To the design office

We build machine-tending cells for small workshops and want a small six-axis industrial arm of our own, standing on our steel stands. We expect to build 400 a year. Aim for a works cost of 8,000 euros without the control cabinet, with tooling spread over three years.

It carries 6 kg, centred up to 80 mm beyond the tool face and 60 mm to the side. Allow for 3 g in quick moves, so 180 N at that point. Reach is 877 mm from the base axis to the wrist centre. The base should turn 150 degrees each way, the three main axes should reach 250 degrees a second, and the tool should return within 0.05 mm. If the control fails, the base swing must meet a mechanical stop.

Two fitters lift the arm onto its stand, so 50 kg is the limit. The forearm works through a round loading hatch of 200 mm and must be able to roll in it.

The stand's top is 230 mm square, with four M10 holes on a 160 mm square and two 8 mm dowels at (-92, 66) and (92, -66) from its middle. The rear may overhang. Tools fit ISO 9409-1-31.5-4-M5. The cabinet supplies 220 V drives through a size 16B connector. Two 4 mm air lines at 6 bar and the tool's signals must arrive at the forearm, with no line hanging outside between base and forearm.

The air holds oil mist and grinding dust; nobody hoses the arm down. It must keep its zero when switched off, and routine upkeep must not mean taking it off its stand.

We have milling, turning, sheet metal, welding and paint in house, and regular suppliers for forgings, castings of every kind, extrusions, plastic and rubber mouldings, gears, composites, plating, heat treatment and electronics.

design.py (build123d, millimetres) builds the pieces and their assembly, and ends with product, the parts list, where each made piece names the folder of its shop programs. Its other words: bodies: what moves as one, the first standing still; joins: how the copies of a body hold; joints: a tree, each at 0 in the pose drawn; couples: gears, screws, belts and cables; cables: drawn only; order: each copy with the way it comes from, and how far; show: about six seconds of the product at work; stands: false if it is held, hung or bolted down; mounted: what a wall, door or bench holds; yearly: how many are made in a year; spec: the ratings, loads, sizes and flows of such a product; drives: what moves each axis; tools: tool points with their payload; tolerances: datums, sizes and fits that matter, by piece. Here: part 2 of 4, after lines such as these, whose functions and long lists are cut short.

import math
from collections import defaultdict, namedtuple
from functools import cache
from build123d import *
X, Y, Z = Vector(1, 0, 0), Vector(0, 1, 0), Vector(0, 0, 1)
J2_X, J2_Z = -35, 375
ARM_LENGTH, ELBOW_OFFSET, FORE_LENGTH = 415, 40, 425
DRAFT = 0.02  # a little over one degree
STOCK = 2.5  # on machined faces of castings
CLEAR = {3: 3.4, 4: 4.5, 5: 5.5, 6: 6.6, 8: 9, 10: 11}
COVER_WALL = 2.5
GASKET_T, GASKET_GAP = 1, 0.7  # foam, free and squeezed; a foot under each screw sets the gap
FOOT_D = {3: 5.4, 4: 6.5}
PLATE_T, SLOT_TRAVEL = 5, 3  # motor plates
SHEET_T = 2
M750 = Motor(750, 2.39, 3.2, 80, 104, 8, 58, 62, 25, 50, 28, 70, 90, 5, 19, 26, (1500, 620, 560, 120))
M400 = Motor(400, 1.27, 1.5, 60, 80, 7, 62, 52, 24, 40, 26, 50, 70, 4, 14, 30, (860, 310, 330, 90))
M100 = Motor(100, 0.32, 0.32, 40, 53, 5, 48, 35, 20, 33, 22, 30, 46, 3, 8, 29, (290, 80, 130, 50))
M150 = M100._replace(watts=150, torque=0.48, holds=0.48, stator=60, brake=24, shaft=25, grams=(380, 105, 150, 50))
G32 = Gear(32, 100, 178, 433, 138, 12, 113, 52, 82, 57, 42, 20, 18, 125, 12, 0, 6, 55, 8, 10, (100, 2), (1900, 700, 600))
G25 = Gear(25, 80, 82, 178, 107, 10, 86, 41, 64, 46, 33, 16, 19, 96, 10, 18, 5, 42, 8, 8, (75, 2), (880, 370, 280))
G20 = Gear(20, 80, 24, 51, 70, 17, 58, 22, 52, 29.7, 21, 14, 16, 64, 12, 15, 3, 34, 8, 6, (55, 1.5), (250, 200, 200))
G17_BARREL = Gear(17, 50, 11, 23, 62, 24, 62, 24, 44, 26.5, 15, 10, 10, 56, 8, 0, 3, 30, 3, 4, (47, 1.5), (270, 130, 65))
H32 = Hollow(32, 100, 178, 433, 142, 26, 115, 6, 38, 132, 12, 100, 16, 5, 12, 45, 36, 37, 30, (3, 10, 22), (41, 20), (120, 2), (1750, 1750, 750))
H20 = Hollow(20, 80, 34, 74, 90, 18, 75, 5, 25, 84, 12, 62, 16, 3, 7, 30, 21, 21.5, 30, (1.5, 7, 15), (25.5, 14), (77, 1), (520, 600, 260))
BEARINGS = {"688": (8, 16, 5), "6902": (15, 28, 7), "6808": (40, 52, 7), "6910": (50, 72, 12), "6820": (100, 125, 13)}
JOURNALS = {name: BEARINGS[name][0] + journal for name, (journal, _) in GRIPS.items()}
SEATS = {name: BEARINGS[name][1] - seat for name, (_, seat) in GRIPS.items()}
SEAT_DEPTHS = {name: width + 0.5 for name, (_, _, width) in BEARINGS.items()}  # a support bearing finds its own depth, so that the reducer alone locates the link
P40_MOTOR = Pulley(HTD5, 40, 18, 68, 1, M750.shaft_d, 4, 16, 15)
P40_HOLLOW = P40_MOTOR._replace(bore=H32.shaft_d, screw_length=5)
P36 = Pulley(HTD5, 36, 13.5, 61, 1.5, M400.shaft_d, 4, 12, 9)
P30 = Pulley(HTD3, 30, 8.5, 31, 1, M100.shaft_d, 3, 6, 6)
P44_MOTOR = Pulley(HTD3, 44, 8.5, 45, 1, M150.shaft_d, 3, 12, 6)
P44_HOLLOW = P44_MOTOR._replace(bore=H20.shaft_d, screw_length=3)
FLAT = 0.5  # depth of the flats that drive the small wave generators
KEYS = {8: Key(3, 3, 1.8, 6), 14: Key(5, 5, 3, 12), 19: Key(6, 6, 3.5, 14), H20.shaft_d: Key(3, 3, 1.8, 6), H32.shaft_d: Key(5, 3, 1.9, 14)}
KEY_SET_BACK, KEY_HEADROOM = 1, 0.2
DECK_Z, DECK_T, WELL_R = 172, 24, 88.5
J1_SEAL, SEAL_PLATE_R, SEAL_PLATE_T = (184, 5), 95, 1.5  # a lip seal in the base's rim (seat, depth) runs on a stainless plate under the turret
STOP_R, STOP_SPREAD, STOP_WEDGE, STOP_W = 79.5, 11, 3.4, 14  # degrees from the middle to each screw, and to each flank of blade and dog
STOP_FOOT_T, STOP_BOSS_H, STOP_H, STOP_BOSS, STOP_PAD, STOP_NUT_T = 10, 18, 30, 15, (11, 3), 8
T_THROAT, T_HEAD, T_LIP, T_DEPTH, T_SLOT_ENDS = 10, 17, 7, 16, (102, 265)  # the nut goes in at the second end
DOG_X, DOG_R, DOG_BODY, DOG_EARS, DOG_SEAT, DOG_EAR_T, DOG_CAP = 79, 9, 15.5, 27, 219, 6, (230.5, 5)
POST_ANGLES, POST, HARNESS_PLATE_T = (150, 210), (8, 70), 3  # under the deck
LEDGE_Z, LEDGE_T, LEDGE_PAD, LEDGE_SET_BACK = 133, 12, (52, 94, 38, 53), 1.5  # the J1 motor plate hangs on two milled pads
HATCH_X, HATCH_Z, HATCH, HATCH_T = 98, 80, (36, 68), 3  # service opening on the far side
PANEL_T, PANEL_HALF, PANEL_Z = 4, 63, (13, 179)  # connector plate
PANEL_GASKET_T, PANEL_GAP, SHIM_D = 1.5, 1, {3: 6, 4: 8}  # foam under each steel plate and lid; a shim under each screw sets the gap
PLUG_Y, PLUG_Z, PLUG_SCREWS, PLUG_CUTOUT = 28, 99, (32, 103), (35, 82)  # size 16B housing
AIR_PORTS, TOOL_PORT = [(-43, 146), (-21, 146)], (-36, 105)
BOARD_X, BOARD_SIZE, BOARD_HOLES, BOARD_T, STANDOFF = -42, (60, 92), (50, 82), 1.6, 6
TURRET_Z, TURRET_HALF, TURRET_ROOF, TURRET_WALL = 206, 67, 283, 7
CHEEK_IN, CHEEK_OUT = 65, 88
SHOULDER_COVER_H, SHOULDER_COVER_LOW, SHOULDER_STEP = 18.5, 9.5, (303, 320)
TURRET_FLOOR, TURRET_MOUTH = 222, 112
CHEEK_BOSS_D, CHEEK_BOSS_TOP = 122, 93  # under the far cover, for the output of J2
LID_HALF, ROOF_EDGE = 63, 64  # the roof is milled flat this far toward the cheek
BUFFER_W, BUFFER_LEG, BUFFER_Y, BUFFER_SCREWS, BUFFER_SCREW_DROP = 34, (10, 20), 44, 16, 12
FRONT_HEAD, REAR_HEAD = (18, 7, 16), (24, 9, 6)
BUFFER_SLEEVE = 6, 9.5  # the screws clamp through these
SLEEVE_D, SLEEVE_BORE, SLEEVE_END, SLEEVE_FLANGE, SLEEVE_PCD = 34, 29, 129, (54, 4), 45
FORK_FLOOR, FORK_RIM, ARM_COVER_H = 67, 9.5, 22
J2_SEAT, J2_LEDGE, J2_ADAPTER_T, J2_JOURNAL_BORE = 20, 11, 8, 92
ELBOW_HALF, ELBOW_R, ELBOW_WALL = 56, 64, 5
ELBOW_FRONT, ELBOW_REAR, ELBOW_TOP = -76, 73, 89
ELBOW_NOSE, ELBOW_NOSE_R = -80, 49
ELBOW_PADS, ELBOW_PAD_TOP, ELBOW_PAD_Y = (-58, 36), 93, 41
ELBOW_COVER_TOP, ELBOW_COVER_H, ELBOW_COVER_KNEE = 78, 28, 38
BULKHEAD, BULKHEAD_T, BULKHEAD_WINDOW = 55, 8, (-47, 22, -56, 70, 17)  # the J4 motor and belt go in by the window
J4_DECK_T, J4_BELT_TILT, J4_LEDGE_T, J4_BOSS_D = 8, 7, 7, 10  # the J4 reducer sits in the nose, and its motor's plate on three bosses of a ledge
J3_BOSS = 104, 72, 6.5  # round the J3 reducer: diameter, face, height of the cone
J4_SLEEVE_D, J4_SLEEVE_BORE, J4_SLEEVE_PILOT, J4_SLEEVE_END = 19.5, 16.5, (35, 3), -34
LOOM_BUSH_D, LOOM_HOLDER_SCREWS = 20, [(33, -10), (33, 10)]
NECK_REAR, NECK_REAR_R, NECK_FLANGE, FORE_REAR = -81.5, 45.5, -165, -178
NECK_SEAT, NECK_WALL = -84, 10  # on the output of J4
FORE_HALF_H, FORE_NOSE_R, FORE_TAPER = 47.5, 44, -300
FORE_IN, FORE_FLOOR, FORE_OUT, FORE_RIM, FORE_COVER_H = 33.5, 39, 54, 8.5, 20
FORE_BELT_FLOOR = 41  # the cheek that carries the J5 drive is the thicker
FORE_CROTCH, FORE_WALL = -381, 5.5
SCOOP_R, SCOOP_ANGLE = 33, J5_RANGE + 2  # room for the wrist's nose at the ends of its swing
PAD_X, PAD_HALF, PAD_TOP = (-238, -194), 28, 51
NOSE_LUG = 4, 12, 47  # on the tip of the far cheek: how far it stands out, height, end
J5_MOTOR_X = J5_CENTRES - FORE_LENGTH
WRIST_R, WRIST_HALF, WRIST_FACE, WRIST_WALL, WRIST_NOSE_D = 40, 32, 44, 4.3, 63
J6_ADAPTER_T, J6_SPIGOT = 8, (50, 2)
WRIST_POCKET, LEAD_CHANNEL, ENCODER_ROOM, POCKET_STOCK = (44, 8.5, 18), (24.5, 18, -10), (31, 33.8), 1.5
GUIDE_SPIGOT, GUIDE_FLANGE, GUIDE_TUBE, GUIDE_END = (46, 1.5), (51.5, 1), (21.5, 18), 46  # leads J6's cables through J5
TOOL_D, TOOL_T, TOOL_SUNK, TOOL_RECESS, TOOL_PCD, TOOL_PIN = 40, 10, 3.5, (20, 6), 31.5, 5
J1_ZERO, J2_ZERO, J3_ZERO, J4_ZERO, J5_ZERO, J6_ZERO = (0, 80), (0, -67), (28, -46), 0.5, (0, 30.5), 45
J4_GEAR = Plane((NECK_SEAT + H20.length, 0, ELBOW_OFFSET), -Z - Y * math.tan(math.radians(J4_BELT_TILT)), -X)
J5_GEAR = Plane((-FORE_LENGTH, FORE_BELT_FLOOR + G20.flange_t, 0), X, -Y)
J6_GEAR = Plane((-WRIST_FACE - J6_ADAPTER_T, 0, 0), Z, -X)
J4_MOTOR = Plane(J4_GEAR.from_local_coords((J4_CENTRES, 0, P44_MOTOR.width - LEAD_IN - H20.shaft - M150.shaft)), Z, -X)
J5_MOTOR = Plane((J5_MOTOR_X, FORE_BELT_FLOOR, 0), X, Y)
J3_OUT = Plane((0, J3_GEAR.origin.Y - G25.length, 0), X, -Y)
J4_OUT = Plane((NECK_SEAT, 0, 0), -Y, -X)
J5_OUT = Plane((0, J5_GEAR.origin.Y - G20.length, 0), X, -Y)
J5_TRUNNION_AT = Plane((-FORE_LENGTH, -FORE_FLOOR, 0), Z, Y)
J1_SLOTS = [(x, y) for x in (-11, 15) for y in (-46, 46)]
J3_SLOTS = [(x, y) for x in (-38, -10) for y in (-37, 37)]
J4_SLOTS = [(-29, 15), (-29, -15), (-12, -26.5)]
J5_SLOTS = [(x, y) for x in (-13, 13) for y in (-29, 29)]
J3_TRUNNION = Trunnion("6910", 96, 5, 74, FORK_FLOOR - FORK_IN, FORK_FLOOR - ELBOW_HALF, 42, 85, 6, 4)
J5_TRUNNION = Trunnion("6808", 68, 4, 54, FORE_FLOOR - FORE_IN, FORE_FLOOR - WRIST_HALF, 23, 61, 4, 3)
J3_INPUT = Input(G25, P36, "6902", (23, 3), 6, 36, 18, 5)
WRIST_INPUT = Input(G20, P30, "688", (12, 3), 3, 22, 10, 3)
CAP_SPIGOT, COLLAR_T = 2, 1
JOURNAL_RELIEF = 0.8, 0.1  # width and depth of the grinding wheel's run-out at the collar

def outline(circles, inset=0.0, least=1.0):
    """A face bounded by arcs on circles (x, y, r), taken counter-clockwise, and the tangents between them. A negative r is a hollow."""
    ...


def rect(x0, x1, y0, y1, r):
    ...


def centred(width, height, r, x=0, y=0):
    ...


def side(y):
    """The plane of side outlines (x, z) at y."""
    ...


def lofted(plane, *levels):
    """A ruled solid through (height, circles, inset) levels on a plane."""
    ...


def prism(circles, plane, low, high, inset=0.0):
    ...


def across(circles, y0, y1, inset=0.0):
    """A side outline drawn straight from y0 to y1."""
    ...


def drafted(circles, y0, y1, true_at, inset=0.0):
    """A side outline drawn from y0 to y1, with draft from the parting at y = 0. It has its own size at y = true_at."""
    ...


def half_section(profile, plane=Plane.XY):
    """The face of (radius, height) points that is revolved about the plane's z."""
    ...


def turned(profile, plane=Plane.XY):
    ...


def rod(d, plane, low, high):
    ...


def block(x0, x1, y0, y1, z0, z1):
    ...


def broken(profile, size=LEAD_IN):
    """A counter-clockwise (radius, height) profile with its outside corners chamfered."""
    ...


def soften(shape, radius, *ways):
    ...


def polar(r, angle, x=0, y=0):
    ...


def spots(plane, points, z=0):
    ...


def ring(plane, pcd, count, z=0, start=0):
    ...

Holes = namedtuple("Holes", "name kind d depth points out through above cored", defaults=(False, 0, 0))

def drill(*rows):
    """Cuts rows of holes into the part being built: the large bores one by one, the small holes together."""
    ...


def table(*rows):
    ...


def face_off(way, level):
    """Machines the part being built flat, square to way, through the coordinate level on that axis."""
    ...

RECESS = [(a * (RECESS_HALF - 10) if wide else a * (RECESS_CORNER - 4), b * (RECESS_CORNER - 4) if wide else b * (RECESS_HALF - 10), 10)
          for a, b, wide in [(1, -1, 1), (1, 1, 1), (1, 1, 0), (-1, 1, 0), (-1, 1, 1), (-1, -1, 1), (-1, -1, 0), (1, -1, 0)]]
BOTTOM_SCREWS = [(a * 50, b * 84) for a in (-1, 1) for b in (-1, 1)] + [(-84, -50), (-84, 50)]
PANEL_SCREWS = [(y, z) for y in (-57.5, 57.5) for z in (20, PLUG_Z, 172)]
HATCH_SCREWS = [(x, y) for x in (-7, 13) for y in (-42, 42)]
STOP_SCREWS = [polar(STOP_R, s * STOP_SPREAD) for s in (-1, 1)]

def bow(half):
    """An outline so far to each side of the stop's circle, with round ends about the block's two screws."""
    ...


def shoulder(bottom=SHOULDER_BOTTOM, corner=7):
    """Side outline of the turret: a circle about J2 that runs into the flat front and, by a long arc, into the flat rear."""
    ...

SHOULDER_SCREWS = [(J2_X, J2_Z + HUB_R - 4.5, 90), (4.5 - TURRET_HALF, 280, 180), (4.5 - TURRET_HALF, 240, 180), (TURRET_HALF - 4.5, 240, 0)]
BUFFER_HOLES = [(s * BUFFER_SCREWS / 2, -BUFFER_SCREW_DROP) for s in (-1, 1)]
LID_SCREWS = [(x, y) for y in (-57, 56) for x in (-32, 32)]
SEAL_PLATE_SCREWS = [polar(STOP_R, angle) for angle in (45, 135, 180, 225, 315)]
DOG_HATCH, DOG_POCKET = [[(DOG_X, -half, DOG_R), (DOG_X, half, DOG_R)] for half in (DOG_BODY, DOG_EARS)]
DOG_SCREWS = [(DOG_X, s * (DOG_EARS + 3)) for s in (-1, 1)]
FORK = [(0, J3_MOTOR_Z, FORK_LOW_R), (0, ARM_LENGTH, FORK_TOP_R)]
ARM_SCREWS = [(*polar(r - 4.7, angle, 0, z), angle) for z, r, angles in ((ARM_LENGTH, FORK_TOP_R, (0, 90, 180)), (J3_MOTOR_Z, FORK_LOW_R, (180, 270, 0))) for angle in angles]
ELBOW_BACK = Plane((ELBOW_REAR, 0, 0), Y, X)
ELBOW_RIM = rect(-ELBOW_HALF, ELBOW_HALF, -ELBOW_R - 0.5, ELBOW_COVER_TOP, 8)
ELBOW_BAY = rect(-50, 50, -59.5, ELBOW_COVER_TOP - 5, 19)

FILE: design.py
ELBOW_SCREWS = [(s * (ELBOW_HALF - 6.5), z, 90 - 90 * s + s * turn) for s in (-1, 1) for z, turn in ((-ELBOW_R + 6, -45), (ELBOW_COVER_TOP - 6.5, 45))]
J4_AXIS = Plane((0, 0, ELBOW_OFFSET), Z, -X)
J3_AXIS = Plane((0, 0, 0), X, Y)
J3_WALL, ELBOW_SLOT_Z = 8, ELBOW_TOP + 1.2
J4_RECESS, J4_LEDGE = H20.flange_d + 0.5, J4_MOTOR.offset(PLATE_T)
ELBOW_HOLDER = Plane((BULKHEAD, 0, ELBOW_OFFSET), Y, X)
ELBOW_HOLES = table(
    Holes("reducer relief", "relief", G25.body_d + 4, ELBOW_HALF - J3_OUT.origin.Y - 3, [Vector(0, ELBOW_HALF, 0)], Y, above=1, cored=20),
    Holes("J3 pilot", "seat", G25.out_d, 3, [J3_OUT.offset(-3).origin], Y, cored=20),
    Holes("J3 output holes", "drill", CLEAR[G25.out_screw], J3_WALL, ring(J3_OUT, G25.out_pcd, G25.out_count), Y, True),
    Holes("J3 bearing seat", "seat", SEATS["6910"], SEAT_DEPTHS["6910"], [Vector(0, -ELBOW_HALF, 0)], -Y, above=1, cored=64),
    Holes("J3 screw seat", "relief", 57, 0, [J3_OUT.offset(J3_WALL).origin], -Y, above=STOCK + 0.5, cored=20),
    Holes("J3 zero hole", "ream", 4, 5, spots(side(-ELBOW_HALF), [J3_ZERO]), -Y),
    Holes("J4 zero notch", "relief", 4, 3, [Vector(ELBOW_NOSE, ELBOW_NOSE_R + J4_ZERO, ELBOW_OFFSET)], -X),
    Holes("J4 reducer recess", "relief", J4_RECESS, J4_GEAR.origin.X - ELBOW_NOSE, [J4_AXIS.offset(-ELBOW_NOSE).origin], -X, cored=H20.pilot - 2 * STOCK),
    Holes("J4 reducer pilot", "seat", H20.pilot, J4_DECK_T + 0.5, [J4_GEAR.origin], -X, cored=H20.pilot - 2 * STOCK),
    Holes("J4 reducer threads", "tap", H20.screw, J4_DECK_T, ring(J4_GEAR, H20.pcd, H20.count, start=180 / H20.count), -X, True),
    Holes("motor plate seats", "relief", J4_BOSS_D + 2, 0, spots(J4_LEDGE, J4_SLOTS), X, above=STOCK + 1),
    Holes("motor plate threads", "tap", 4, J4_LEDGE_T + LEDGE_SET_BACK, spots(J4_LEDGE, J4_SLOTS), X, True),
    Holes("holder threads", "tap", 4, BULKHEAD_T, spots(ELBOW_HOLDER, LOOM_HOLDER_SCREWS), X, True),
    Holes("cover threads", "tap", 4, 9, spots(ELBOW_BACK, ELBOW_SCREWS), X),
    Holes("accessory threads", "tap", 4, 5, [Vector(x, s * ELBOW_PAD_Y, ELBOW_PAD_TOP) for x in ELBOW_PADS for s in (-1, 1)], Z))


def elbow_outline(rear):
    return [(0, 0, ELBOW_R), (rear - 10, 10 - ELBOW_R - 0.5, 10), (rear - 10, ELBOW_COVER_TOP - 12, 10), (30, ELBOW_TOP - 60, 60),
            (ELBOW_FRONT + 10, ELBOW_TOP - 10, 10), (ELBOW_FRONT + 20, 0, 20)]


@cache
def elbow_skin():
    nose = -ELBOW_NOSE + STOCK
    with BuildPart() as skin:
        add(soften(drafted(elbow_outline(ELBOW_REAR + 14), -ELBOW_HALF, ELBOW_HALF, ELBOW_HALF - 8), 7, Y, -Y))
        add(drafted(rect(-150, ELBOW_REAR + STOCK, -150, 150, 5), -ELBOW_HALF - 1, ELBOW_HALF + 1, ELBOW_HALF), mode=Mode.INTERSECT)
        add(turned([(0, 55), (ELBOW_NOSE_R, 55), (ELBOW_NOSE_R, nose), (0, nose + 2)], J4_AXIS))
        add([drafted(rect(x - 7, x + 7, ELBOW_TOP - 6, ELBOW_PAD_TOP + 1.5, 1.2), -ELBOW_PAD_Y - 7, ELBOW_PAD_Y + 7, ELBOW_PAD_Y + 7) for x in ELBOW_PADS])
    return skin.part


@cache
def elbow_room():
    """The hollow for the J4 drive and the loom, with the bosses of J3, the deck of J4, the motor's ledge and the bulkhead left standing."""
    inner, boss_face, (boss_d, face_d, cone) = ELBOW_HALF - ELBOW_WALL - 1, J3_OUT.origin.Y - J3_WALL - STOCK, J3_BOSS
    with BuildPart() as room:
        add(soften(across(elbow_outline(ELBOW_REAR + 14), -inner, inner, ELBOW_WALL - 0.5), 3, Y, -Y))
        add(block(J4_GEAR.origin.X + J4_DECK_T, BULKHEAD - BULKHEAD_T, -inner - 1, inner + 1, -ELBOW_R, ELBOW_TOP), mode=Mode.INTERSECT)
        add(turned([(0, boss_face), (face_d / 2, boss_face), (boss_d / 2, boss_face + cone), (boss_d / 2, ELBOW_HALF), (0, ELBOW_HALF)], J3_AXIS), mode=Mode.SUBTRACT)
        add(across([(0, 0, 42), (*J3_ZERO, 6)], -ELBOW_HALF, -41), mode=Mode.SUBTRACT)
        add([block(ELBOW_PADS[1] - 8, BULKHEAD, s * (ELBOW_PAD_Y - 7), s * ELBOW_HALF, ELBOW_TOP - 8, ELBOW_TOP) for s in (-1, 1)], mode=Mode.SUBTRACT)
        clear, far = -P44_MOTOR.flange_d / 2 - 2, LEDGE_SET_BACK + J4_LEDGE_T
        add([J4_LEDGE * block(-ELBOW_R, top, -ELBOW_HALF, edge, LEDGE_SET_BACK, far) for top, edge in ((clear, ELBOW_R), (J4_SLOTS[-1][0] + 6, clear))], mode=Mode.SUBTRACT)
        add([rod(J4_BOSS_D, Plane(point, Z, -X), -STOCK, far) for point in spots(J4_LEDGE, J4_SLOTS)], mode=Mode.SUBTRACT)
        add(turned([(0, -ELBOW_HALF - 1), (33, -ELBOW_HALF - 1), (33, -38), (10, -38), (10, J3_OUT.origin.Y + 3 + STOCK), (G25.body_d / 2 - 0.5, J3_OUT.origin.Y + 3 + STOCK),
                    (G25.body_d / 2 - 0.5, ELBOW_HALF + 1), (0, ELBOW_HALF + 1)], J3_AXIS))
        add(rod(J4_RECESS - 2 * STOCK, J4_AXIS, STOCK - J4_GEAR.origin.X, -ELBOW_NOSE + 6))
        add(rod(H20.pilot - 2 * STOCK, J4_GEAR, -J4_DECK_T - 1, STOCK + 1))
        add(prism(rect(*BULKHEAD_WINDOW), Plane.YZ, BULKHEAD - BULKHEAD_T - 1, BULKHEAD + STOCK + 1))
        add(prism(ELBOW_BAY, ELBOW_BACK, BULKHEAD + STOCK - ELBOW_REAR, STOCK + 3, STOCK))
    return room.part


def make_elbow_housing():
    with BuildPart() as part:
        add(elbow_skin())
        add(elbow_room(), mode=Mode.SUBTRACT)
        face_off(X, ELBOW_REAR)
        face_off(-X, ELBOW_NOSE)
        face_off(Z, ELBOW_PAD_TOP)
        add(block(ELBOW_FRONT, ELBOW_REAR, 7 - ELBOW_PAD_Y, ELBOW_PAD_Y - 7, ELBOW_SLOT_Z, ELBOW_PAD_TOP), mode=Mode.SUBTRACT)
        extrude(ELBOW_BACK * outline(ELBOW_BAY), ELBOW_REAR - BULKHEAD, dir=-X, mode=Mode.SUBTRACT)
        drill(*ELBOW_HOLES.values())
    return part.part


# ================================================================ forearm neck and forearm
FORE_AXIS = Plane((0, 0, 0), Y, -X)
FORE_JOINT = FORE_AXIS.offset(-FORE_REAR)
NECK_SCREW_PAIR = (47.5, 31), (35, 40.5)
NECK_SCREWS = [(a * y, b * z) for a in (-1, 1) for b in (-1, 1) for y, z in NECK_SCREW_PAIR]
NECK_DOWELS = [(-49, 12), (49, -12)]
NECK_HOLES = table(
    Holes("J4 pilot", "seat", H20.pilot, NECK_REAR - NECK_SEAT, [Vector(NECK_REAR, 0, 0)], X, cored=30),
    Holes("sleeve bore", "seat", J4_SLEEVE_PILOT[0], NECK_WALL + STOCK + 0.5, [J4_OUT.origin], X, cored=30),
    Holes("J4 output holes", "drill", CLEAR[H20.screw], NECK_WALL + STOCK, ring(J4_OUT, H20.out_pcd, H20.out_count), X, True),
    Holes("sleeve threads", "tap", 3, 7, ring(J4_OUT, SLEEVE_PCD, 3, NECK_WALL, 90), -X),
    Holes("J4 zero notch", "relief", 4, 6, [Vector(NECK_REAR, NECK_REAR_R + J4_ZERO, 0)], X),
    Holes("spot faces", "relief", 8, 0, spots(FORE_AXIS, NECK_SCREWS, -NECK_FLANGE), X, above=1),
    Holes("screw seat", "relief", H20.out_pcd + 7, 0, [Vector(NECK_SEAT - NECK_WALL, 0, 0)], -X, above=STOCK + 0.5, cored=30),
    Holes("flange holes", "drill", CLEAR[4], NECK_FLANGE - FORE_REAR, spots(FORE_JOINT, NECK_SCREWS), -X, True),
    Holes("dowel holes", "ream", 4, 6, spots(FORE_JOINT, NECK_DOWELS), -X))


@cache
def neck_skin():
    """Round at the elbow, square at the forearm; parted at the front face."""
    flange = centred(2 * FORE_OUT, 2 * FORE_HALF_H, 10)

    def nearly_round(r):
        return centred(2 * r, 2 * r, r - 0.5)

    def scallop(a, b):
        """The flat on a corner, behind two of the flange's screws."""
        circles = [(a * y, b * z, 4.8) for y, z in (NECK_SCREW_PAIR[0], (66, 36), (44, 60), NECK_SCREW_PAIR[1])][::a * b]
        return lofted(FORE_AXIS, (-NECK_FLANGE - 0.5, circles, 0), (-NECK_REAR, circles, 2 * DRAFT * (NECK_FLANGE - NECK_REAR)))

    with BuildPart() as skin:
        add(lofted(FORE_AXIS, (-NECK_REAR - STOCK, nearly_round(NECK_REAR_R - 0.3), 0), (-NECK_REAR + 12, nearly_round(NECK_REAR_R), 0),
                   (-NECK_FLANGE - 4, centred(2 * FORE_OUT - 2, 2 * FORE_HALF_H - 1.2, 20), 0), (-NECK_FLANGE - 1.5, flange, 0.3), (-FORE_REAR + STOCK, flange, 0)))
        add([scallop(a, b) for a in (-1, 1) for b in (-1, 1)], mode=Mode.SUBTRACT)
    return skin.part


@cache
def neck_room():
    floor = -NECK_SEAT + NECK_WALL + STOCK
    with BuildPart() as room:
        add(soften(lofted(FORE_AXIS, (floor, centred(76, 76, 37), 0), (-FORE_REAR + STOCK + 1, centred(88, 82, 38), 0)), 4, X))
        add(rod(30, FORE_AXIS, -NECK_REAR - STOCK - 1, floor + 1))
    return room.part


def make_forearm_neck():
    with BuildPart() as part:
        add(neck_skin())
        add(neck_room(), mode=Mode.SUBTRACT)
        face_off(X, NECK_REAR)
        face_off(-X, FORE_REAR)
        drill(*NECK_HOLES.values())
    return part.part


def fore_outline(rear=FORE_REAR, corner=7):
    """Side outline of the forearm: level at the rear, then a long arc down to the round nose."""
    long_r = 2100
    return [(-FORE_LENGTH, 0, FORE_NOSE_R), (FORE_TAPER, long_r - FORE_HALF_H, long_r), (rear - corner, corner - FORE_HALF_H, corner),
            (rear - corner, FORE_HALF_H - corner, corner), (FORE_TAPER, FORE_HALF_H - long_r, long_r)]


FORE_TRAY, FORE_FLOORS = fore_outline(FORE_REAR - 8, FORE_RIM + 11), {-1: FORE_FLOOR, 1: FORE_BELT_FLOOR}
FORE_SCREWS = [(-FORE_LENGTH - FORE_NOSE_R + 3.8, 0, 180), *[(x, s * (FORE_HALF_H - 4.2), s * 90) for x in (-292, -187) for s in (-1, 1)]]
PAD_PORTS = [(-226, -14), (-226, 14), (-208, 0)]  # two air outlets and the tool socket
LEAD_CLIP = Plane((-352, -FORE_FLOOR, -8), -Z, -Y)  # holds J6's cables behind their coil
FORE_HOLES = table(
    Holes("J5 reducer pilot", "seat", G20.body_d, FORE_BELT_FLOOR - FORE_IN + 0.5, [J5_GEAR.offset(G20.flange_t).origin], Y, cored=G20.body_d - 2 * STOCK),
    Holes("J5 reducer threads", "tap", G20.screw, FORE_BELT_FLOOR - FORE_IN, ring(J5_GEAR, G20.pcd, G20.count, G20.flange_t, G20.start), Y, True),
    Holes("motor plate threads", "tap", 3, FORE_BELT_FLOOR - FORE_IN, spots(J5_MOTOR, J5_SLOTS), Y, True),
    Holes("J5 zero hole", "ream", 3, FORE_FLOOR - FORE_IN, spots(side(-FORE_FLOOR), [(J5_ZERO[0] - FORE_LENGTH, J5_ZERO[1])]), -Y, True),
    Holes("far cover threads", "tap", 3, 9, spots(side(FORE_OUT), FORE_SCREWS), Y),
    Holes("trunnion pilot", "seat", J5_TRUNNION.pilot, J5_TRUNNION.cheek + 0.5, [J5_TRUNNION_AT.origin], -Y, cored=J5_TRUNNION.pilot - 2 * STOCK),
    Holes("trunnion threads", "tap", J5_TRUNNION.screw, J5_TRUNNION.cheek, ring(J5_TRUNNION_AT, J5_TRUNNION.pcd, J5_TRUNNION.count, start=45), -Y, True),
    Holes("clip thread", "tap", 3, FORE_FLOOR - FORE_IN, [LEAD_CLIP.origin], -Y, True),
    Holes("near cover threads", "tap", 3, 9, spots(side(-FORE_OUT), FORE_SCREWS), -Y),
    Holes("neck threads", "tap", 4, 9, spots(FORE_JOINT, NECK_SCREWS), X),
    Holes("holder threads", "tap", 4, 8, spots(FORE_JOINT, LOOM_HOLDER_SCREWS), X),
    Holes("neck dowels", "ream", 4, 6, spots(FORE_JOINT, NECK_DOWELS), X),
    Holes("tool ports", "tap", 10, PAD_TOP - FORE_HALF_H + FORE_WALL, spots(Plane.XY, PAD_PORTS, PAD_TOP), Z, True))


@cache
def fore_skin():
    """The forearm as cast, before the wrist's gap is taken out."""
    half = FORE_OUT + STOCK
    with BuildPart() as skin:
        add(drafted(fore_outline(FORE_REAR + STOCK, 3), -half, half, FORE_OUT))
        add(drafted(rect(*PAD_X, FORE_HALF_H - 3, PAD_TOP + 1.5, 2), -PAD_HALF, PAD_HALF, PAD_HALF))
        add(drafted(centred(2 * NOSE_LUG[0], NOSE_LUG[1], 2, -FORE_LENGTH - FORE_NOSE_R), 0, NOSE_LUG[2], NOSE_LUG[2]))
    return skin.part


@cache
def fore_gap():
    """The fork's gap; its root is scooped out above and below for the wrist's nose."""
    with BuildPart() as gap:
        add(across(rect(-490, FORE_CROTCH, -66, 66, 4), -FORE_IN, FORE_IN))
        add([rod(2 * SCOOP_R, Plane((-FORE_LENGTH, 0, 0), Y, Vector(-1, 0, 0).rotate(Axis.Y, s * SCOOP_ANGLE)), 0, 80) for s in (-1, 1)])
    return gap.part


@cache
def fore_room():
    """The hollow for the J5 motor and the cables, and the trays under the covers."""
    half, top = FORE_HALF_H - FORE_WALL, FORE_OUT + STOCK + 1
    with BuildPart() as room:
        add(soften(across([(FORE_CROTCH + 14, -6, 8), (FORE_CROTCH + 34, 12 - half, 12), (FORE_REAR - 30, 16 - half, 16), (FORE_REAR - 30, half - 16, 16),
                           (FORE_CROTCH + 34, half - 12, 12), (FORE_CROTCH + 14, 6, 8)], -FORE_IN, FORE_IN), 2.5, Y, -Y))
        add([soften(across(FORE_TRAY, s * (floor + 2), s * top, FORE_RIM + 2), 2.2, -s * Y) for s, floor in FORE_FLOORS.items()])
        add(across(centred(47, 44, 5, J5_MOTOR_X), 0, FORE_BELT_FLOOR + 3))
        add(across(rect(-262, -204, -28, 28, 12), 0, FORE_BELT_FLOOR + 3))
        add(across(rect(J5_MOTOR_X - 32, -204, -32, 32, 12), -FORE_FLOOR - 3, 0))
        add(rod(58, FORE_AXIS, -FORE_REAR - STOCK - 3, -FORE_REAR + 16))
        add(rod(G20.body_d - 2 * STOCK, J5_GEAR, 12, 27))
        add(rod(J5_TRUNNION.pilot - 2 * STOCK, J5_TRUNNION_AT, -4, 10))
    return room.part


def make_forearm():
    with BuildPart() as part:
        add(fore_skin())
        add(fore_gap(), mode=Mode.SUBTRACT)
        add(fore_room(), mode=Mode.SUBTRACT)
        face_off(Y, FORE_OUT)
        face_off(-Y, -FORE_OUT)
        face_off(X, FORE_REAR)
        face_off(Z, PAD_TOP)
        add([across(FORE_TRAY, s * floor, s * FORE_OUT, FORE_RIM) for s, floor in FORE_FLOORS.items()], mode=Mode.SUBTRACT)
        drill(*FORE_HOLES.values())
    return part.part


# ================================================================ wrist body
WRIST_NOSE = J6_GEAR.offset(-J6_ADAPTER_T)
J5_WALL, WRIST_CORE = 3.5, 38

GUIDE_AT = Plane((0, SEAT_DEPTHS["6808"] + GUIDE_FLANGE[1] - WRIST_HALF, 0), Z, -Y)
WRIST_PLUGS = [Vector(-1, 0, 0).rotate(Axis.Y, s * 83) for s in (-1, 1)]  # accessory threads, above and below
MOTOR_POCKET = centred(WRIST_POCKET[0], WRIST_POCKET[0], WRIST_POCKET[1])
CHANNEL = rect(-LEAD_CHANNEL[0], -10, -LEAD_CHANNEL[1] / 2, LEAD_CHANNEL[1] / 2, 5.5)
WRIST_HOLES = table(
    Holes("J5 pilot", "seat", G20.out_d, WRIST_HALF - J5_OUT.origin.Y, [Vector(0, WRIST_HALF, 0)], Y, above=1),
    Holes("J5 output holes", "drill", CLEAR[G20.out_screw], J5_WALL, ring(J5_OUT, G20.out_pcd, G20.out_count), Y, True),
    Holes("J5 zero hole", "ream", 3, 4, spots(side(-WRIST_HALF), [J5_ZERO]), -Y),
    Holes("bearing seat", "seat", SEATS["6808"], WRIST_HALF + GUIDE_AT.origin.Y, [Vector(0, -WRIST_HALF, 0)], -Y, above=1, cored=WRIST_CORE),
    Holes("guide pilot and screw seat", "relief", GUIDE_SPIGOT[0], J5_OUT.origin.Y - J5_WALL - GUIDE_AT.origin.Y, [GUIDE_AT.origin], -Y),
    Holes("adapter pilot", "seat", J6_SPIGOT[0], J6_SPIGOT[1] + 0.5, [WRIST_NOSE.origin], -X, cored=WRIST_POCKET[0]),
    Holes("encoder room", "relief", ENCODER_ROOM[0], 0, [Vector(ENCODER_ROOM[1], 0, 0)], -X, above=4, cored=20),
    Holes("J6 zero notch", "relief", 3, 5, spots(WRIST_NOSE, [polar(WRIST_NOSE_D / 2, J6_ZERO)]), -X),
    Holes("J6 reducer threads", "tap", G17_BARREL.screw, 9, ring(WRIST_NOSE, G17_BARREL.pcd, 4), -X),
    *[Holes(f"accessory thread {k + 1}", "tap", 3, 7, [way * WRIST_R], way) for k, way in enumerate(WRIST_PLUGS)])


@cache
def wrist_skin():
    nose = WRIST_FACE + STOCK
    with BuildPart() as skin:
        barrel = turned([(0, -WRIST_HALF), *[(WRIST_R - abs(y) * DRAFT, y) for y in (-WRIST_HALF, 0, WRIST_HALF)], (0, WRIST_HALF)], J3_AXIS)
        add(soften(barrel, 4, Y, -Y))
        add(turned([(0, 0), (WRIST_NOSE_D / 2, 0), (WRIST_NOSE_D / 2, nose), (0, nose + 1.5)], Plane((0, 0, 0), Z, -X)))
    return skin.part


@cache
def wrist_room():
    """The pocket of the J6 motor, and the way in for its cables."""
    with BuildPart() as room:
        add(prism(MOTOR_POCKET, Plane.YZ, -WRIST_FACE - 6, WRIST_POCKET[2], POCKET_STOCK))
        add(rod(2 * (WRIST_R - WRIST_WALL), J3_AXIS, -WRIST_HALF, WRIST_HALF) & prism(MOTOR_POCKET, Plane.YZ, WRIST_POCKET[2] - 2, WRIST_R))
        add(rod(WRIST_CORE, J3_AXIS, -WRIST_HALF - 1, -15))
    return room.part


def make_wrist_body():
    with BuildPart() as part:
        add(wrist_skin())
        add(wrist_room(), mode=Mode.SUBTRACT)
        face_off(-X, -WRIST_FACE)
        add(prism(MOTOR_POCKET, Plane.YZ, -WRIST_FACE, WRIST_POCKET[2]), mode=Mode.SUBTRACT)
        add(prism(CHANNEL, Plane.YZ, -WRIST_FACE, LEAD_CHANNEL[2]), mode=Mode.SUBTRACT)
        drill(*WRIST_HOLES.values())
    return part.part


# ================================================================ covers
# Each cover has its rim on z = 0, with a foot under each screw, and is drawn as a skin and the room inside it, which the mould's core forms.
def notch(x, y, angle, r):
    return [(x, y, r), (*polar(14, angle, x, y), r)]


def screwed_cover(body, screws):
    """Skin and room of a cover. body(inset) gives its outer shape less a wall; screws: x, y, way out, size, height of the seat."""
    with BuildPart() as skin:
        add(body(0))
        for x, y, angle, size, seat in screws:
            r = size + 0.4
            add(turned([(0, seat), (r, seat), (r + 0.6, seat + 30), (0, seat + 30)], Plane((x, y, 0))) if angle is None else
                lofted(Plane.XY, (seat, notch(x, y, angle, r), 0), (seat + 30, notch(x, y, angle, r), -0.6)), mode=Mode.SUBTRACT)
        add([turned([(0, -GASKET_GAP), (FOOT_D[size] / 2 - 0.02, -GASKET_GAP), (FOOT_D[size] / 2, 0), (0, 0)], Plane((x, y, 0))) for x, y, angle, size, _ in screws if angle is not None])
    with BuildPart() as room:
        add(body(COVER_WALL))
        for x, y, angle, size, seat in screws:
            r = size + 2.2
            if angle is not None:
                add(lofted(Plane.XY, (-2, notch(x, y, angle, r), 0.2), (38, notch(x, y, angle, r), -0.6)), mode=Mode.SUBTRACT)
    return skin.part, room.part


def cover_holes(screws):
    return [turned([(0, -GASKET_GAP), (CLEAR[size] / 2 + 0.6 * DRAFT * seat, -GASKET_GAP), (CLEAR[size] / 2, seat), (0, seat)], Plane((x, y, 0))) for x, y, _, size, seat in screws]


def tray_body(circles, height, edge):
    def body(wall):
        low = -1 if wall else 0
        return soften(lofted(Plane.XY, (low, circles, wall + low * DRAFT), (height - wall, circles, wall + (height - wall) * DRAFT)), edge - wall, Z)
    return body


ARM_COVER_SCREWS = [(*s, 4, 15) for s in ARM_SCREWS]
FORE_COVER_SCREWS = [(*s, 3, 12) for s in FORE_SCREWS]
ELBOW_COVER_SCREWS = [(*s, 4, 3.5) for s in ELBOW_SCREWS]
SHOULDER_COVER_SCREWS = [(*s, 3, seat) for s, seat in zip(SHOULDER_SCREWS, (13.5, 5.5, 5.5, 5.5))] + [(J2_X, J2_Z, None, 4, 14)]
BRIDGE_T, BRIDGE_LIFT = 3, 8  # the bridge stands on two spacers, clear of the J2 encoder


@cache
def arm_cover_form():
    return screwed_cover(tray_body(FORK, ARM_COVER_H, 5), ARM_COVER_SCREWS)


@cache
def fore_cover_form():
    """The boss of the nose's screw is cut back inside, round the J5 reducer and its cap."""
    skin, room = screwed_cover(tray_body(fore_outline(), FORE_COVER_H, 5), FORE_COVER_SCREWS)
    r, top = G20.flange_d / 2 + 0.8, J5_GEAR.origin.Y + WRIST_INPUT.cap_t - FORE_OUT + 0.5
    return skin, room + turned([(0, -1), (r + 0.2, -1), (r, top), (0, top)], Plane((-FORE_LENGTH, 0, 0)))


@cache
def elbow_cover_form():
    def body(wall):
        """A cup whose upper end slopes away."""
        low, top, knee = -1 if wall else 0, ELBOW_COVER_H - wall, ELBOW_COVER_KNEE
        cup = lofted(Plane.XY, (low, ELBOW_RIM, wall + 2 * low * DRAFT), (ELBOW_COVER_H + 2, ELBOW_RIM, wall + 2 * (ELBOW_COVER_H + 2) * DRAFT))
        profile = [(-90, -20, 3), (ELBOW_COVER_TOP + 10, -20, 3), (ELBOW_COVER_TOP + 8, -4, 3), (knee - 6, ELBOW_COVER_H - 20, 20), (-90, ELBOW_COVER_H - 3, 3)]
        cup = (cup & prism(profile, Plane.YZ, -70, 70, wall)).solid()
        return cup.fillet(5 - wall, [e for e in cup.edges() if min(v.Z for v in e.vertices()) > 2 and e.length < 2 * ELBOW_HALF + 40
                                     and not (abs(e.center().X) < 1 and knee - 10 < e.center().Y < knee + 12)])
    return screwed_cover(body, ELBOW_COVER_SCREWS)


@cache
def shoulder_cover_form(boss_end):
    """boss_end: where the centre boss meets the cheek or the bridge."""
    def body(wall):
        """A tray that is deep over the joint and steps down below it."""
        low = -1 if wall else 0
        tray = lofted(Plane.XY, (low, shoulder(), wall + low * DRAFT), (25, shoulder(), wall + 25 * DRAFT))
        profile = [(190, -20, 3), (470, -20, 3), (470, SHOULDER_COVER_H - 3, 3), (SHOULDER_STEP[1] + 2, SHOULDER_COVER_H - 14, 14),
                   (SHOULDER_STEP[0] - 2, SHOULDER_COVER_LOW + 14, -14), (190, SHOULDER_COVER_LOW - 3, 3)]
        tray = (tray & prism(profile, Plane.YZ, -130, 90, wall)).solid()
        return tray.fillet(5 - wall, [e for e in tray.edges() if min(v.Z for v in e.vertices()) > 2 and not (e.length > 100 and 280 < e.center().Y < 340)])
    skin, room = screwed_cover(body, SHOULDER_COVER_SCREWS)
    boss = turned([(0, boss_end), (5.4, boss_end), (6.6, 20), (0, 20)], Plane((J2_X, J2_Z, 0)))
    return skin, room - boss


def cover(form, screws):
    skin, room = form
    with BuildPart() as part:
        add(skin)
        add(room, mode=Mode.SUBTRACT)
        add(cover_holes(screws), mode=Mode.SUBTRACT)
    return part.part


NEAR_BOSS_END, FAR_BOSS_END = BRIDGE_LIFT + BRIDGE_T - GASKET_GAP, CHEEK_BOSS_TOP - CHEEK_OUT - GASKET_GAP


def make_arm_cover():
    return cover(arm_cover_form(), ARM_COVER_SCREWS)


def make_forearm_cover():
    return cover(fore_cover_form(), FORE_COVER_SCREWS)


def make_elbow_cover():
    return cover(elbow_cover_form(), ELBOW_COVER_SCREWS)


def make_near_shoulder_cover():
    return cover(shoulder_cover_form(NEAR_BOSS_END), SHOULDER_COVER_SCREWS)


def make_far_shoulder_cover():
    return mirror(cover(shoulder_cover_form(FAR_BOSS_END), SHOULDER_COVER_SCREWS), Plane.YZ)


# ================================================================ turned pieces
# Profiles are (radius, height), counter-clockwise. Pilots and pulley seats are 0.04 under their bores.
FIT = 0.02


def tube_profile(*steps, bore=0):
    """steps: (diameter, from, to) from the lowest up; bore: one diameter, or steps of the same kind."""
    outside = [point for d, low, high in steps for point in ((d / 2, low), (d / 2, high))]
    inside = [(bore, steps[0][1], steps[-1][2])] if isinstance(bore, (int, float)) else bore
    return broken(outside + [point for d, low, high in inside[::-1] for point in ((d / 2, high), (d / 2, low))])


def fit(d):
    return d - 2 * FIT


SLEEVE = tube_profile((SLEEVE_D, SLEEVE_END - TURRET_FLOOR, 0), (SLEEVE_FLANGE[0], 0, SLEEVE_FLANGE[1]), bore=SLEEVE_BORE)
SLEEVE_HOLES = table(Holes("screw holes", "drill", CLEAR[3], SLEEVE_FLANGE[1], ring(Plane.XY, SLEEVE_PCD, 3, SLEEVE_FLANGE[1], 90), Z, True))


def turned_piece(profile, holes):
    with BuildPart() as part:
        revolve(half_section(profile), Axis.Z)
        drill(*holes.values())
    return part.part


def make_cable_sleeve():
    return turned_piece(SLEEVE, SLEEVE_HOLES)


# Adapters and caps lie against the reducer's input face, z = 0, and have a spigot in its bore.
def gear_screws(gear, thickness):
    return Holes("reducer screw holes", "drill", CLEAR[gear.screw], thickness, ring(Plane.XY, gear.pcd, gear.count, -thickness, gear.start), -Z, True)


J2_ADAPTER = tube_profile((G32.flange_d - 0.5, -J2_ADAPTER_T, 0), (fit(G32.out_d), 0, CAP_SPIGOT), bore=M750.pilot)
J2_ADAPTER_HOLES = table(gear_screws(G32, J2_ADAPTER_T), Holes("motor threads", "tap", M750.screw, J2_ADAPTER_T, ring(Plane.XY, M750.pcd, 4, -J2_ADAPTER_T, 45), -Z, True))
J6_MOTOR_SEAT = -J6_ADAPTER_T - J6_SPIGOT[1]
J6_ADAPTER = tube_profile((fit(J6_SPIGOT[0]), J6_MOTOR_SEAT, -J6_ADAPTER_T), (WRIST_NOSE_D, -J6_ADAPTER_T, 0), (fit(G17_BARREL.out_d), 0, CAP_SPIGOT), bore=M100.pilot)
J6_ADAPTER_HOLES = table(
    Holes("through holes", "drill", CLEAR[G17_BARREL.screw], J6_ADAPTER_T, ring(Plane.XY, G17_BARREL.pcd, 4, -J6_ADAPTER_T), -Z, True),
    Holes("reducer threads", "tap", G17_BARREL.screw, J6_ADAPTER_T, ring(Plane.XY, G17_BARREL.pcd, 4, -J6_ADAPTER_T, 45), -Z, True),
    Holes("motor threads", "tap", M100.screw, 6.5, ring(Plane.XY, M100.pcd, 4, J6_MOTOR_SEAT, 45), -Z))


def make_j2_adapter():
    return turned_piece(J2_ADAPTER, J2_ADAPTER_HOLES)


def make_j6_adapter():
    return turned_piece(J6_ADAPTER, J6_ADAPTER_HOLES)


def cap_boss(drive):
    """How far the cap reaches into the reducer."""
    return 2 * BEARINGS[drive.bearing][2] + drive.seal[1] - drive.cap_t


def cap_profile(drive):
    """A bearing goes in from each side; the rib between them holds the shaft both ways and is bored for the lip seal."""
    width, seat, boss = BEARINGS[drive.bearing][2], SEATS[drive.bearing], cap_boss(drive)
    low, high = width - drive.cap_t, boss - width
    return tube_profile((drive.gear.flange_d, -drive.cap_t, 0), (fit(drive.gear.out_d), 0, CAP_SPIGOT), (drive.boss_d, CAP_SPIGOT, boss),
                        bore=[(seat, -drive.cap_t, low), (drive.seal[0], low, high), (seat, high, boss)])


def cap_holes(drive):
    return table(gear_screws(drive.gear, drive.cap_t))


def make_j3_input_cap():
    return turned_piece(cap_profile(J3_INPUT), cap_holes(J3_INPUT))


def make_wrist_input_cap():
    return turned_piece(cap_profile(WRIST_INPUT), cap_holes(WRIST_INPUT))


def pulley_start(drive):
    return -drive.cap_t - 1


def key_floor(d, end):
    """The floor of a shaft's keyway, with x toward the shaft's end. end: the end face, whose x points to the keyway."""
    return Plane(end.from_local_coords((d / 2 - KEYS[d].depth, 0, 0)), end.z_dir, end.x_dir)


def key_outline(key, run_out=0):
    return [(key.width / 2 - KEY_SET_BACK - key.length, 0, key.width / 2), (run_out - KEY_SET_BACK - key.width / 2, 0, key.width / 2)]


def shaft_keyway(d, end):
    return prism(key_outline(KEYS[d], run_out=8), key_floor(d, end), 0, KEYS[d].height)


def key_top(d):
    return d / 2 - KEYS[d].depth + KEYS[d].height


def hub_keyway(d, low, high):
    return block(0, key_top(d) + KEY_HEADROOM, -KEYS[d].width / 2, KEYS[d].width / 2, low, high)


def input_shaft_end(drive):
    return pulley_start(drive) - drive.pulley.width


def cam_start(drive):
    """Where the wave generator's hub and its flat begin."""
    return cap_boss(drive) + COLLAR_T + 0.5


def input_shaft_profile(drive, stock=0):
    """Pulley seat, lead-in, journal of bearings and seal, collar, seat of the wave generator. stock: on the journal, before it is ground."""
    d, journal, boss = drive.pulley.bore, JOURNALS[drive.bearing] + 2 * stock, cap_boss(drive)
    return tube_profile((fit(d), input_shaft_end(drive), pulley_start(drive)), (journal, -drive.cap_t - 0.2, boss), (drive.collar_d, boss, boss + COLLAR_T), (fit(d), boss + COLLAR_T, drive.gear.tip))


def journal_relief(drive):
    (width, depth), r, boss = JOURNAL_RELIEF, JOURNALS[drive.bearing] / 2, cap_boss(drive)
    return [(r - depth, boss - width), (drive.collar_d / 2, boss - width), (drive.collar_d / 2, boss), (r - depth, boss)]


def input_shaft_holes(drive):
    return table(Holes("end thread", "tap", drive.screw, 2 * drive.screw + 1, [Vector(0, 0, drive.gear.tip)], Z))


def input_shaft(drive):
    with BuildPart() as part:
        revolve(half_section(input_shaft_profile(drive)), Axis.Z)
        revolve(half_section(journal_relief(drive)), Axis.Z, mode=Mode.SUBTRACT)
        add(block(drive.pulley.bore / 2 - FLAT - FIT, 20, -20, 20, cam_start(drive), drive.gear.tip), mode=Mode.SUBTRACT)
        add(shaft_keyway(drive.pulley.bore, Plane(Z * input_shaft_end(drive), X, -Z)), mode=Mode.SUBTRACT)
        drill(*input_shaft_holes(drive).values())
    return part.part


def make_j3_input_shaft():
    return input_shaft(J3_INPUT)


def make_wrist_input_shaft():
    return input_shaft(WRIST_INPUT)


def trunnion_profile(t):
    bore, outer, width = BEARINGS[t.bearing]
    return tube_profile((t.flange_d, -t.flange_t, 0), (fit(t.pilot), 0, t.cheek), (bore + (outer - bore) // 4, t.cheek, t.shoulder), (JOURNALS[t.bearing], t.shoulder, t.shoulder + width),
                        bore=[(t.bore + 3, -t.flange_t, -1), (t.bore, -1, t.shoulder + width)])


def trunnion_holes(t):
    start = 45 * (t.count == 4)
    return table(Holes("screw holes", "drill", CLEAR[t.screw], t.flange_t, ring(Plane.XY, t.pcd, t.count, -t.flange_t, start), -Z, True),
                 Holes("jacking threads", "tap", t.screw, t.flange_t, ring(Plane.XY, t.pcd, 2, -t.flange_t, start + 180 / t.count), -Z, True))


def make_j3_trunnion():
    return turned_piece(trunnion_profile(J3_TRUNNION), trunnion_holes(J3_TRUNNION))


J5_TRUNNION_HOLES = table(*trunnion_holes(J5_TRUNNION).values(),
                          Holes("way for the zero pin", "drill", CLEAR[3], J5_TRUNNION.flange_t, spots(Plane.XY, [J5_ZERO[::-1]], -J5_TRUNNION.flange_t), -Z, True))


def make_j5_trunnion():
    return turned_piece(trunnion_profile(J5_TRUNNION), J5_TRUNNION_HOLES)


# The guide is fast in the wrist and reaches through the trunnion, so that J6's cables turn with their motor as far as the bush in its end
GUIDE_LENGTH = GUIDE_END + GUIDE_AT.origin.Y
CABLE_GUIDE = tube_profile((fit(GUIDE_SPIGOT[0]), -GUIDE_SPIGOT[1], 0), (GUIDE_FLANGE[0], 0, GUIDE_FLANGE[1]), (GUIDE_TUBE[0], GUIDE_FLANGE[1], GUIDE_LENGTH), bore=GUIDE_TUBE[1])


def make_j5_cable_guide():
    return turned_piece(CABLE_GUIDE, {})


# The J4 sleeve turns with the forearm, and keeps the loom off the reducer's fast hollow shaft
J4_SLEEVE = tube_profile((J4_SLEEVE_D, NECK_SEAT - NECK_WALL - J4_SLEEVE_END, -J4_SLEEVE_PILOT[1]), (J4_SLEEVE_PILOT[0] - 0.1, -J4_SLEEVE_PILOT[1], 0), (SLEEVE_FLANGE[0], 0, SLEEVE_FLANGE[1]),
                         bore=J4_SLEEVE_BORE)


def make_j4_sleeve():
    return turned_piece(J4_SLEEVE, SLEEVE_HOLES)


# ISO 9409-1-31.5-4-M5, its boss at the middle of h8; the face is z = TOOL_T
TOOL_FLANGE = tube_profile((TOOL_D - 0.02, 0, TOOL_T), bore=[(G17_BARREL.hole, 0, TOOL_T - TOOL_RECESS[1]), (TOOL_RECESS[0], TOOL_T - TOOL_RECESS[1], TOOL_T)])
TOOL_SCREWS, TOOL_SCREW_SEAT = [polar(G17_BARREL.out_pcd / 2, angle) for angle in (90, 180, 270)], 5.5
TOOL_HOLES = table(
    Holes("tool threads", "tap", 5, TOOL_T, ring(Plane.XY, TOOL_PCD, 4, TOOL_T, 45), Z, True),
    Holes("pin hole", "ream", TOOL_PIN, TOOL_T, ring(Plane.XY, TOOL_PCD, 1, TOOL_T), Z, True),
    Holes("screw holes", "drill", CLEAR[G17_BARREL.out_screw], TOOL_T, spots(Plane.XY, TOOL_SCREWS, TOOL_T), Z, True),
    Holes("counterbores", "relief", 7.5, TOOL_T - TOOL_SCREW_SEAT, spots(Plane.XY, TOOL_SCREWS, TOOL_T), Z))


def make_tool_flange():
    return turned_piece(TOOL_FLANGE, TOOL_HOLES)


# Pulleys have one flange, on z = 0; the two of a stage face opposite ways and so guide the belt between them.
def tip_r(p):
    return round(p.teeth * p.tooth.pitch / math.tau - p.tooth.line, 2)


def groove_centre(p):
    return tip_r(p) - p.tooth.depth + p.tooth.groove_r


def groove_flank(p):
    """One side of the groove on +x: the two ends of its straight flank, and the end and the centre of its tip radius."""
    t, centre = p.tooth, Vector(groove_centre(p), 0)
    along, across_flank = Vector(*polar(1, t.flank)), Vector(*polar(1, t.flank + 90))
    foot = centre + across_flank * (t.groove_r + t.tip)
    tip_centre = foot + along * (math.sqrt((tip_r(p) - t.tip) ** 2 - foot.dot(across_flank) ** 2) - foot.dot(along))
    return centre + across_flank * t.groove_r, tip_centre - across_flank * t.tip, tip_centre.normalized() * tip_r(p), tip_centre


def toothed_rim(p):
    tip = groove_flank(p)[-1]
    groove = [(Vector(tip.X, -tip.Y), p.tooth.tip), (Vector(groove_centre(p), 0), -p.tooth.groove_r), (tip, p.tooth.tip)]
    return outline([(*tuple(centre.rotate(Axis.Z, 360 * k / p.teeth))[:2], r) for k in range(p.teeth) for centre, r in groove], least=0)


def pulley_profile(p):
    return [(p.bore / 2 + 0.4, 0), (p.flange_d / 2, 0), (p.flange_d / 2, p.flange_t), (tip_r(p), p.flange_t), (tip_r(p), p.width), (p.bore / 2 + 0.4, p.width),
            (p.bore / 2, p.width - 0.4), (p.bore / 2, 0.4)]


def pulley_holes(p):
    """Two set screws, each in a groove, about a quarter turn apart; the first bears on the key. They only keep the pulley from sliding."""
    ways = [Vector(*polar(1, 360 * groove / p.teeth)) for groove in (0, math.ceil(p.teeth / 4))]
    return table(*[Holes(f"set screw thread {k + 1}", "tap", p.screw, tip_r(p) - p.bore / 2, [way * tip_r(p) + Z * p.width / 2], way, True) for k, way in enumerate(ways)])


def pulley(p):
    with BuildPart() as part:
        add(rod(p.flange_d, Plane.XY, 0, p.flange_t))
        extrude(Plane.XY.offset(p.flange_t) * toothed_rim(p), p.width - p.flange_t, dir=Z)
        revolve(half_section([(0, 0), (0, p.width), *pulley_profile(p)[-3:], pulley_profile(p)[0]]), Axis.Z, mode=Mode.SUBTRACT)
        add(hub_keyway(p.bore, 0, p.width), mode=Mode.SUBTRACT)
        drill(*pulley_holes(p).values())
    return part.part


def make_j1_motor_pulley():
    return pulley(P40_MOTOR)


def make_j1_hollow_pulley():
    return pulley(P40_HOLLOW)


def make_j3_pulley():
    return pulley(P36)


def make_wrist_pulley():
    return pulley(P30)


def make_j4_motor_pulley():
    return pulley(P44_MOTOR)


def make_j4_hollow_pulley():
    return pulley(P44_HOLLOW)


# ================================================================ stops
# Block and dog stand on z = 0, about J1, and end in like blades with radial flanks. Each level: name, outline, top
BLADE = [(*polar(r, s * (STOP_WEDGE - math.degrees(1 / r))), 1) for s, way in ((-1, -1), (-1, 1), (1, 1), (1, -1)) for r in [STOP_R + way * (STOP_W / 2 - 1)]]
STOP_LEVELS = [("foot", bow(STOP_W / 2 + 0.7), STOP_FOOT_T), ("boss", centred(STOP_W + 0.4, STOP_BOSS, 2, STOP_R), STOP_BOSS_H), ("blade", BLADE, STOP_H)]
STOP_HOLES = Holes("screw holes", "drill", CLEAR[8], STOP_FOOT_T, spots(Plane.XY, STOP_SCREWS, STOP_FOOT_T), Z, True)
DOG_TOP, DOG_PLAY = DOG_SEAT + DOG_EAR_T, 0.15
DOG_LEVELS = [*[(name, [(x, y, r - DOG_PLAY) for x, y, r in room], top) for name, room, top in (("ears", DOG_POCKET, DOG_EAR_T), ("body", DOG_HATCH, DOG_TOP - TURRET_Z + SEAL_PLATE_T))],
              ("blade", BLADE, DOG_TOP - DECK_Z - STOP_BOSS_H - 1)]
DOG_HOLES = Holes("screw holes", "drill", CLEAR[5], DOG_EAR_T, spots(Plane.XY, DOG_SCREWS, DOG_EAR_T), Z, True)


def stepped(levels, holes):
    with BuildPart() as part:
        for _, circles, top in levels:
            extrude(outline(circles), top, dir=Z)
        drill(holes)
    return part.part


def make_j1_stop_block():
    return stepped(STOP_LEVELS, STOP_HOLES)


def make_j1_stop_dog():
    return stepped(DOG_LEVELS, DOG_HOLES)


# A J2 buffer, of rubber of 90 Shore A, has the turret's wall on z = 0 and its roof on y = 0
BUFFER_DRILLING = Holes("screw holes", "drill", BUFFER_SLEEVE[0], BUFFER_LEG[0], spots(Plane.XY, BUFFER_HOLES, BUFFER_LEG[0]), Z, True)


def buffer_blank(head):
    (length, height, angle), (leg_t, leg), lid, step = head, BUFFER_LEG, LID_HALF - TURRET_HALF, PANEL_GAP + SHEET_T
    slope = math.tan(math.radians(angle))
    with BuildPart() as part:
        with BuildSketch(Plane.YZ) as profile:
            Polygon((-leg, 0), (0, 0), (0, lid), (step, lid), (step, -length), (height + length * slope, -length), (height - leg_t * slope, leg_t), (-leg, leg_t), align=None)
            fillet(profile.vertices().group_by(Axis.Y)[-1] + profile.vertices().sort_by(Axis.X)[-1:], 2)
        extrude(profile.sketch, BUFFER_W / 2, both=True)
    return part.part


def buffer(head):
    with BuildPart() as part:
        add(buffer_blank(head))
        drill(BUFFER_DRILLING)
    return part.part


def make_front_buffer():
    return buffer(FRONT_HEAD)


def make_rear_buffer():
    return buffer(REAR_HEAD)


# ================================================================ pieces cut from sheet
def plate(circles, thickness, holes=(), cutouts=(), taps=()):
    """holes: (x, y, diameter); cutouts: outlines; taps: rows of drilled or tapped holes."""
    with BuildPart() as part:
        with BuildSketch() as blank:
            add(outline(circles))
            for x, y, d in holes:
                with Locations((x, y)):
                    Circle(d / 2, mode=Mode.SUBTRACT)
            for cutout in cutouts:
                add(outline(cutout), mode=Mode.SUBTRACT)
        extrude(blank.sketch, thickness, dir=Z)
        drill(*taps)
    return part.part


def sized(points, d):
    return [(x, y, d) for x, y, *_ in points]


def tapped(name, size, points, thickness):
    return Holes(name, "tap", size, thickness, spots(Plane.XY, points, thickness), Z, True)


def motor_threads(motor):
    return tapped("motor threads", motor.screw, [polar(motor.pcd / 2, 45 + 90 * k) for k in range(4)], PLATE_T)


def motor_plate(motor, circles, slots, screw, way=0):
    """The motor sits on z = 0; the slots run along the belt, at the angle way."""
    r = max(CLEAR[screw], 0.72 * PLATE_T) / 2
    cutouts = [[(*polar(-SLOT_TRAVEL / 2, way, x, y), r), (*polar(SLOT_TRAVEL / 2, way, x, y), r)] for x, y in slots]
    return plate(circles, PLATE_T, [(0, 0, motor.pilot + 0.2)], cutouts, [motor_threads(motor)])


def make_j1_motor_plate():
    return motor_plate(M750, rect(-39, 41, -53, 53, 12), J1_SLOTS, 5)


def make_j3_motor_plate():
    return motor_plate(M400, [(-41, -37.5, 5), (-2, -3, 39.5), (-2, 3, 39.5), (-41, 37.5, 5)], J3_SLOTS, 4)


def make_j4_motor_plate():
    corner = M150.frame / 2 - 4
    return motor_plate(M150, [*[(x - SLOT_TRAVEL / 2, y, 6) for x, y in J4_SLOTS], (J4_SLOTS[-1][0] + SLOT_TRAVEL / 2, J4_SLOTS[-1][1], 6), (corner, -corner, 5), (corner, corner, 5)], J4_SLOTS, 4)


def make_j5_motor_plate():
    return motor_plate(M100, centred(46, 70, 5), J5_SLOTS, 3)


BOARD_POSTS = [(BOARD_X + a * BOARD_HOLES[0] / 2, b * BOARD_HOLES[1] / 2) for a in (-1, 1) for b in (-1, 1)]
BOTTOM, POST_D = [(x, y, r - 1) for x, y, r in RECESS], 4.2


def make_bottom_plate():
    return plate(BOTTOM, SHEET_T, sized(BOTTOM_SCREWS, CLEAR[4]) + sized(BOARD_POSTS, POST_D))


PANEL = rect(-PANEL_HALF, PANEL_HALF, *PANEL_Z, 5)
PLUG_HOLES = [(PLUG_Y + a * PLUG_SCREWS[0] / 2, PLUG_Z + b * PLUG_SCREWS[1] / 2) for a in (-1, 1) for b in (-1, 1)]
EARTH_AT = (-8, 42)
PANEL_TAPS = [tapped("connector and earth threads", 4, PLUG_HOLES + [EARTH_AT], PANEL_T), tapped("port threads", 10, AIR_PORTS + [TOOL_PORT], PANEL_T)]


def make_connector_plate():
    return plate(PANEL, PANEL_T, sized(PANEL_SCREWS, CLEAR[4]), [centred(*PLUG_CUTOUT, 2, PLUG_Y, PLUG_Z)], PANEL_TAPS)


SERVICE_PANEL, HOLDER_SCREWS = centred(46, 96, 5), [(0, -22), (0, 22)]
HATCH_TAPS = [tapped("cell holder threads", 3, HOLDER_SCREWS, HATCH_T)]


def make_service_panel():
    return plate(SERVICE_PANEL, HATCH_T, sized(HATCH_SCREWS, CLEAR[3]), taps=HATCH_TAPS)


LID = centred(2 * LID_HALF, 2 * LID_HALF, 5)


def make_turret_lid():
    return plate(LID, SHEET_T, sized(LID_SCREWS, CLEAR[3]))

def make_j1_seal_plate():
    """Gives the J1 seal an unbroken round face under turret and shoulder support."""
    with BuildPart() as part:
        with BuildSketch() as blank:
            Circle(SEAL_PLATE_R)
            Circle(H32.pilot / 2 + 0.3, mode=Mode.SUBTRACT)
            add(outline(DOG_HATCH, -0.3), mode=Mode.SUBTRACT)
            with Locations(*SEAL_PLATE_SCREWS):
                Circle(CLEAR[3] / 2, mode=Mode.SUBTRACT)
            with Locations(J1_ZERO):
                Circle(CLEAR[6] / 2, mode=Mode.SUBTRACT)
        extrude(blank.sketch, SEAL_PLATE_T, dir=Z)
    return part.part


STOP_NUT_TAPS = [tapped("clamp threads", 8, STOP_SCREWS, STOP_NUT_T)]


def make_j1_stop_nut():
    return plate(bow(T_HEAD / 2 - 0.5), STOP_NUT_T, taps=STOP_NUT_TAPS)


def make_stop_cap():
    """Pressed into the skirt over the dog."""
    return plate([(x, y, r + 0.3) for x, y, r in DOG_POCKET], DOG_CAP[1])


def make_loom_holder():
    """Holds the wrist's loom on the axis of J4."""
    return plate([(0, 0, LOOM_BUSH_D / 2 + 5), *sized(LOOM_HOLDER_SCREWS, 5)], HARNESS_PLATE_T, [(0, 0, LOOM_BUSH_D)] + sized(LOOM_HOLDER_SCREWS, CLEAR[4]))
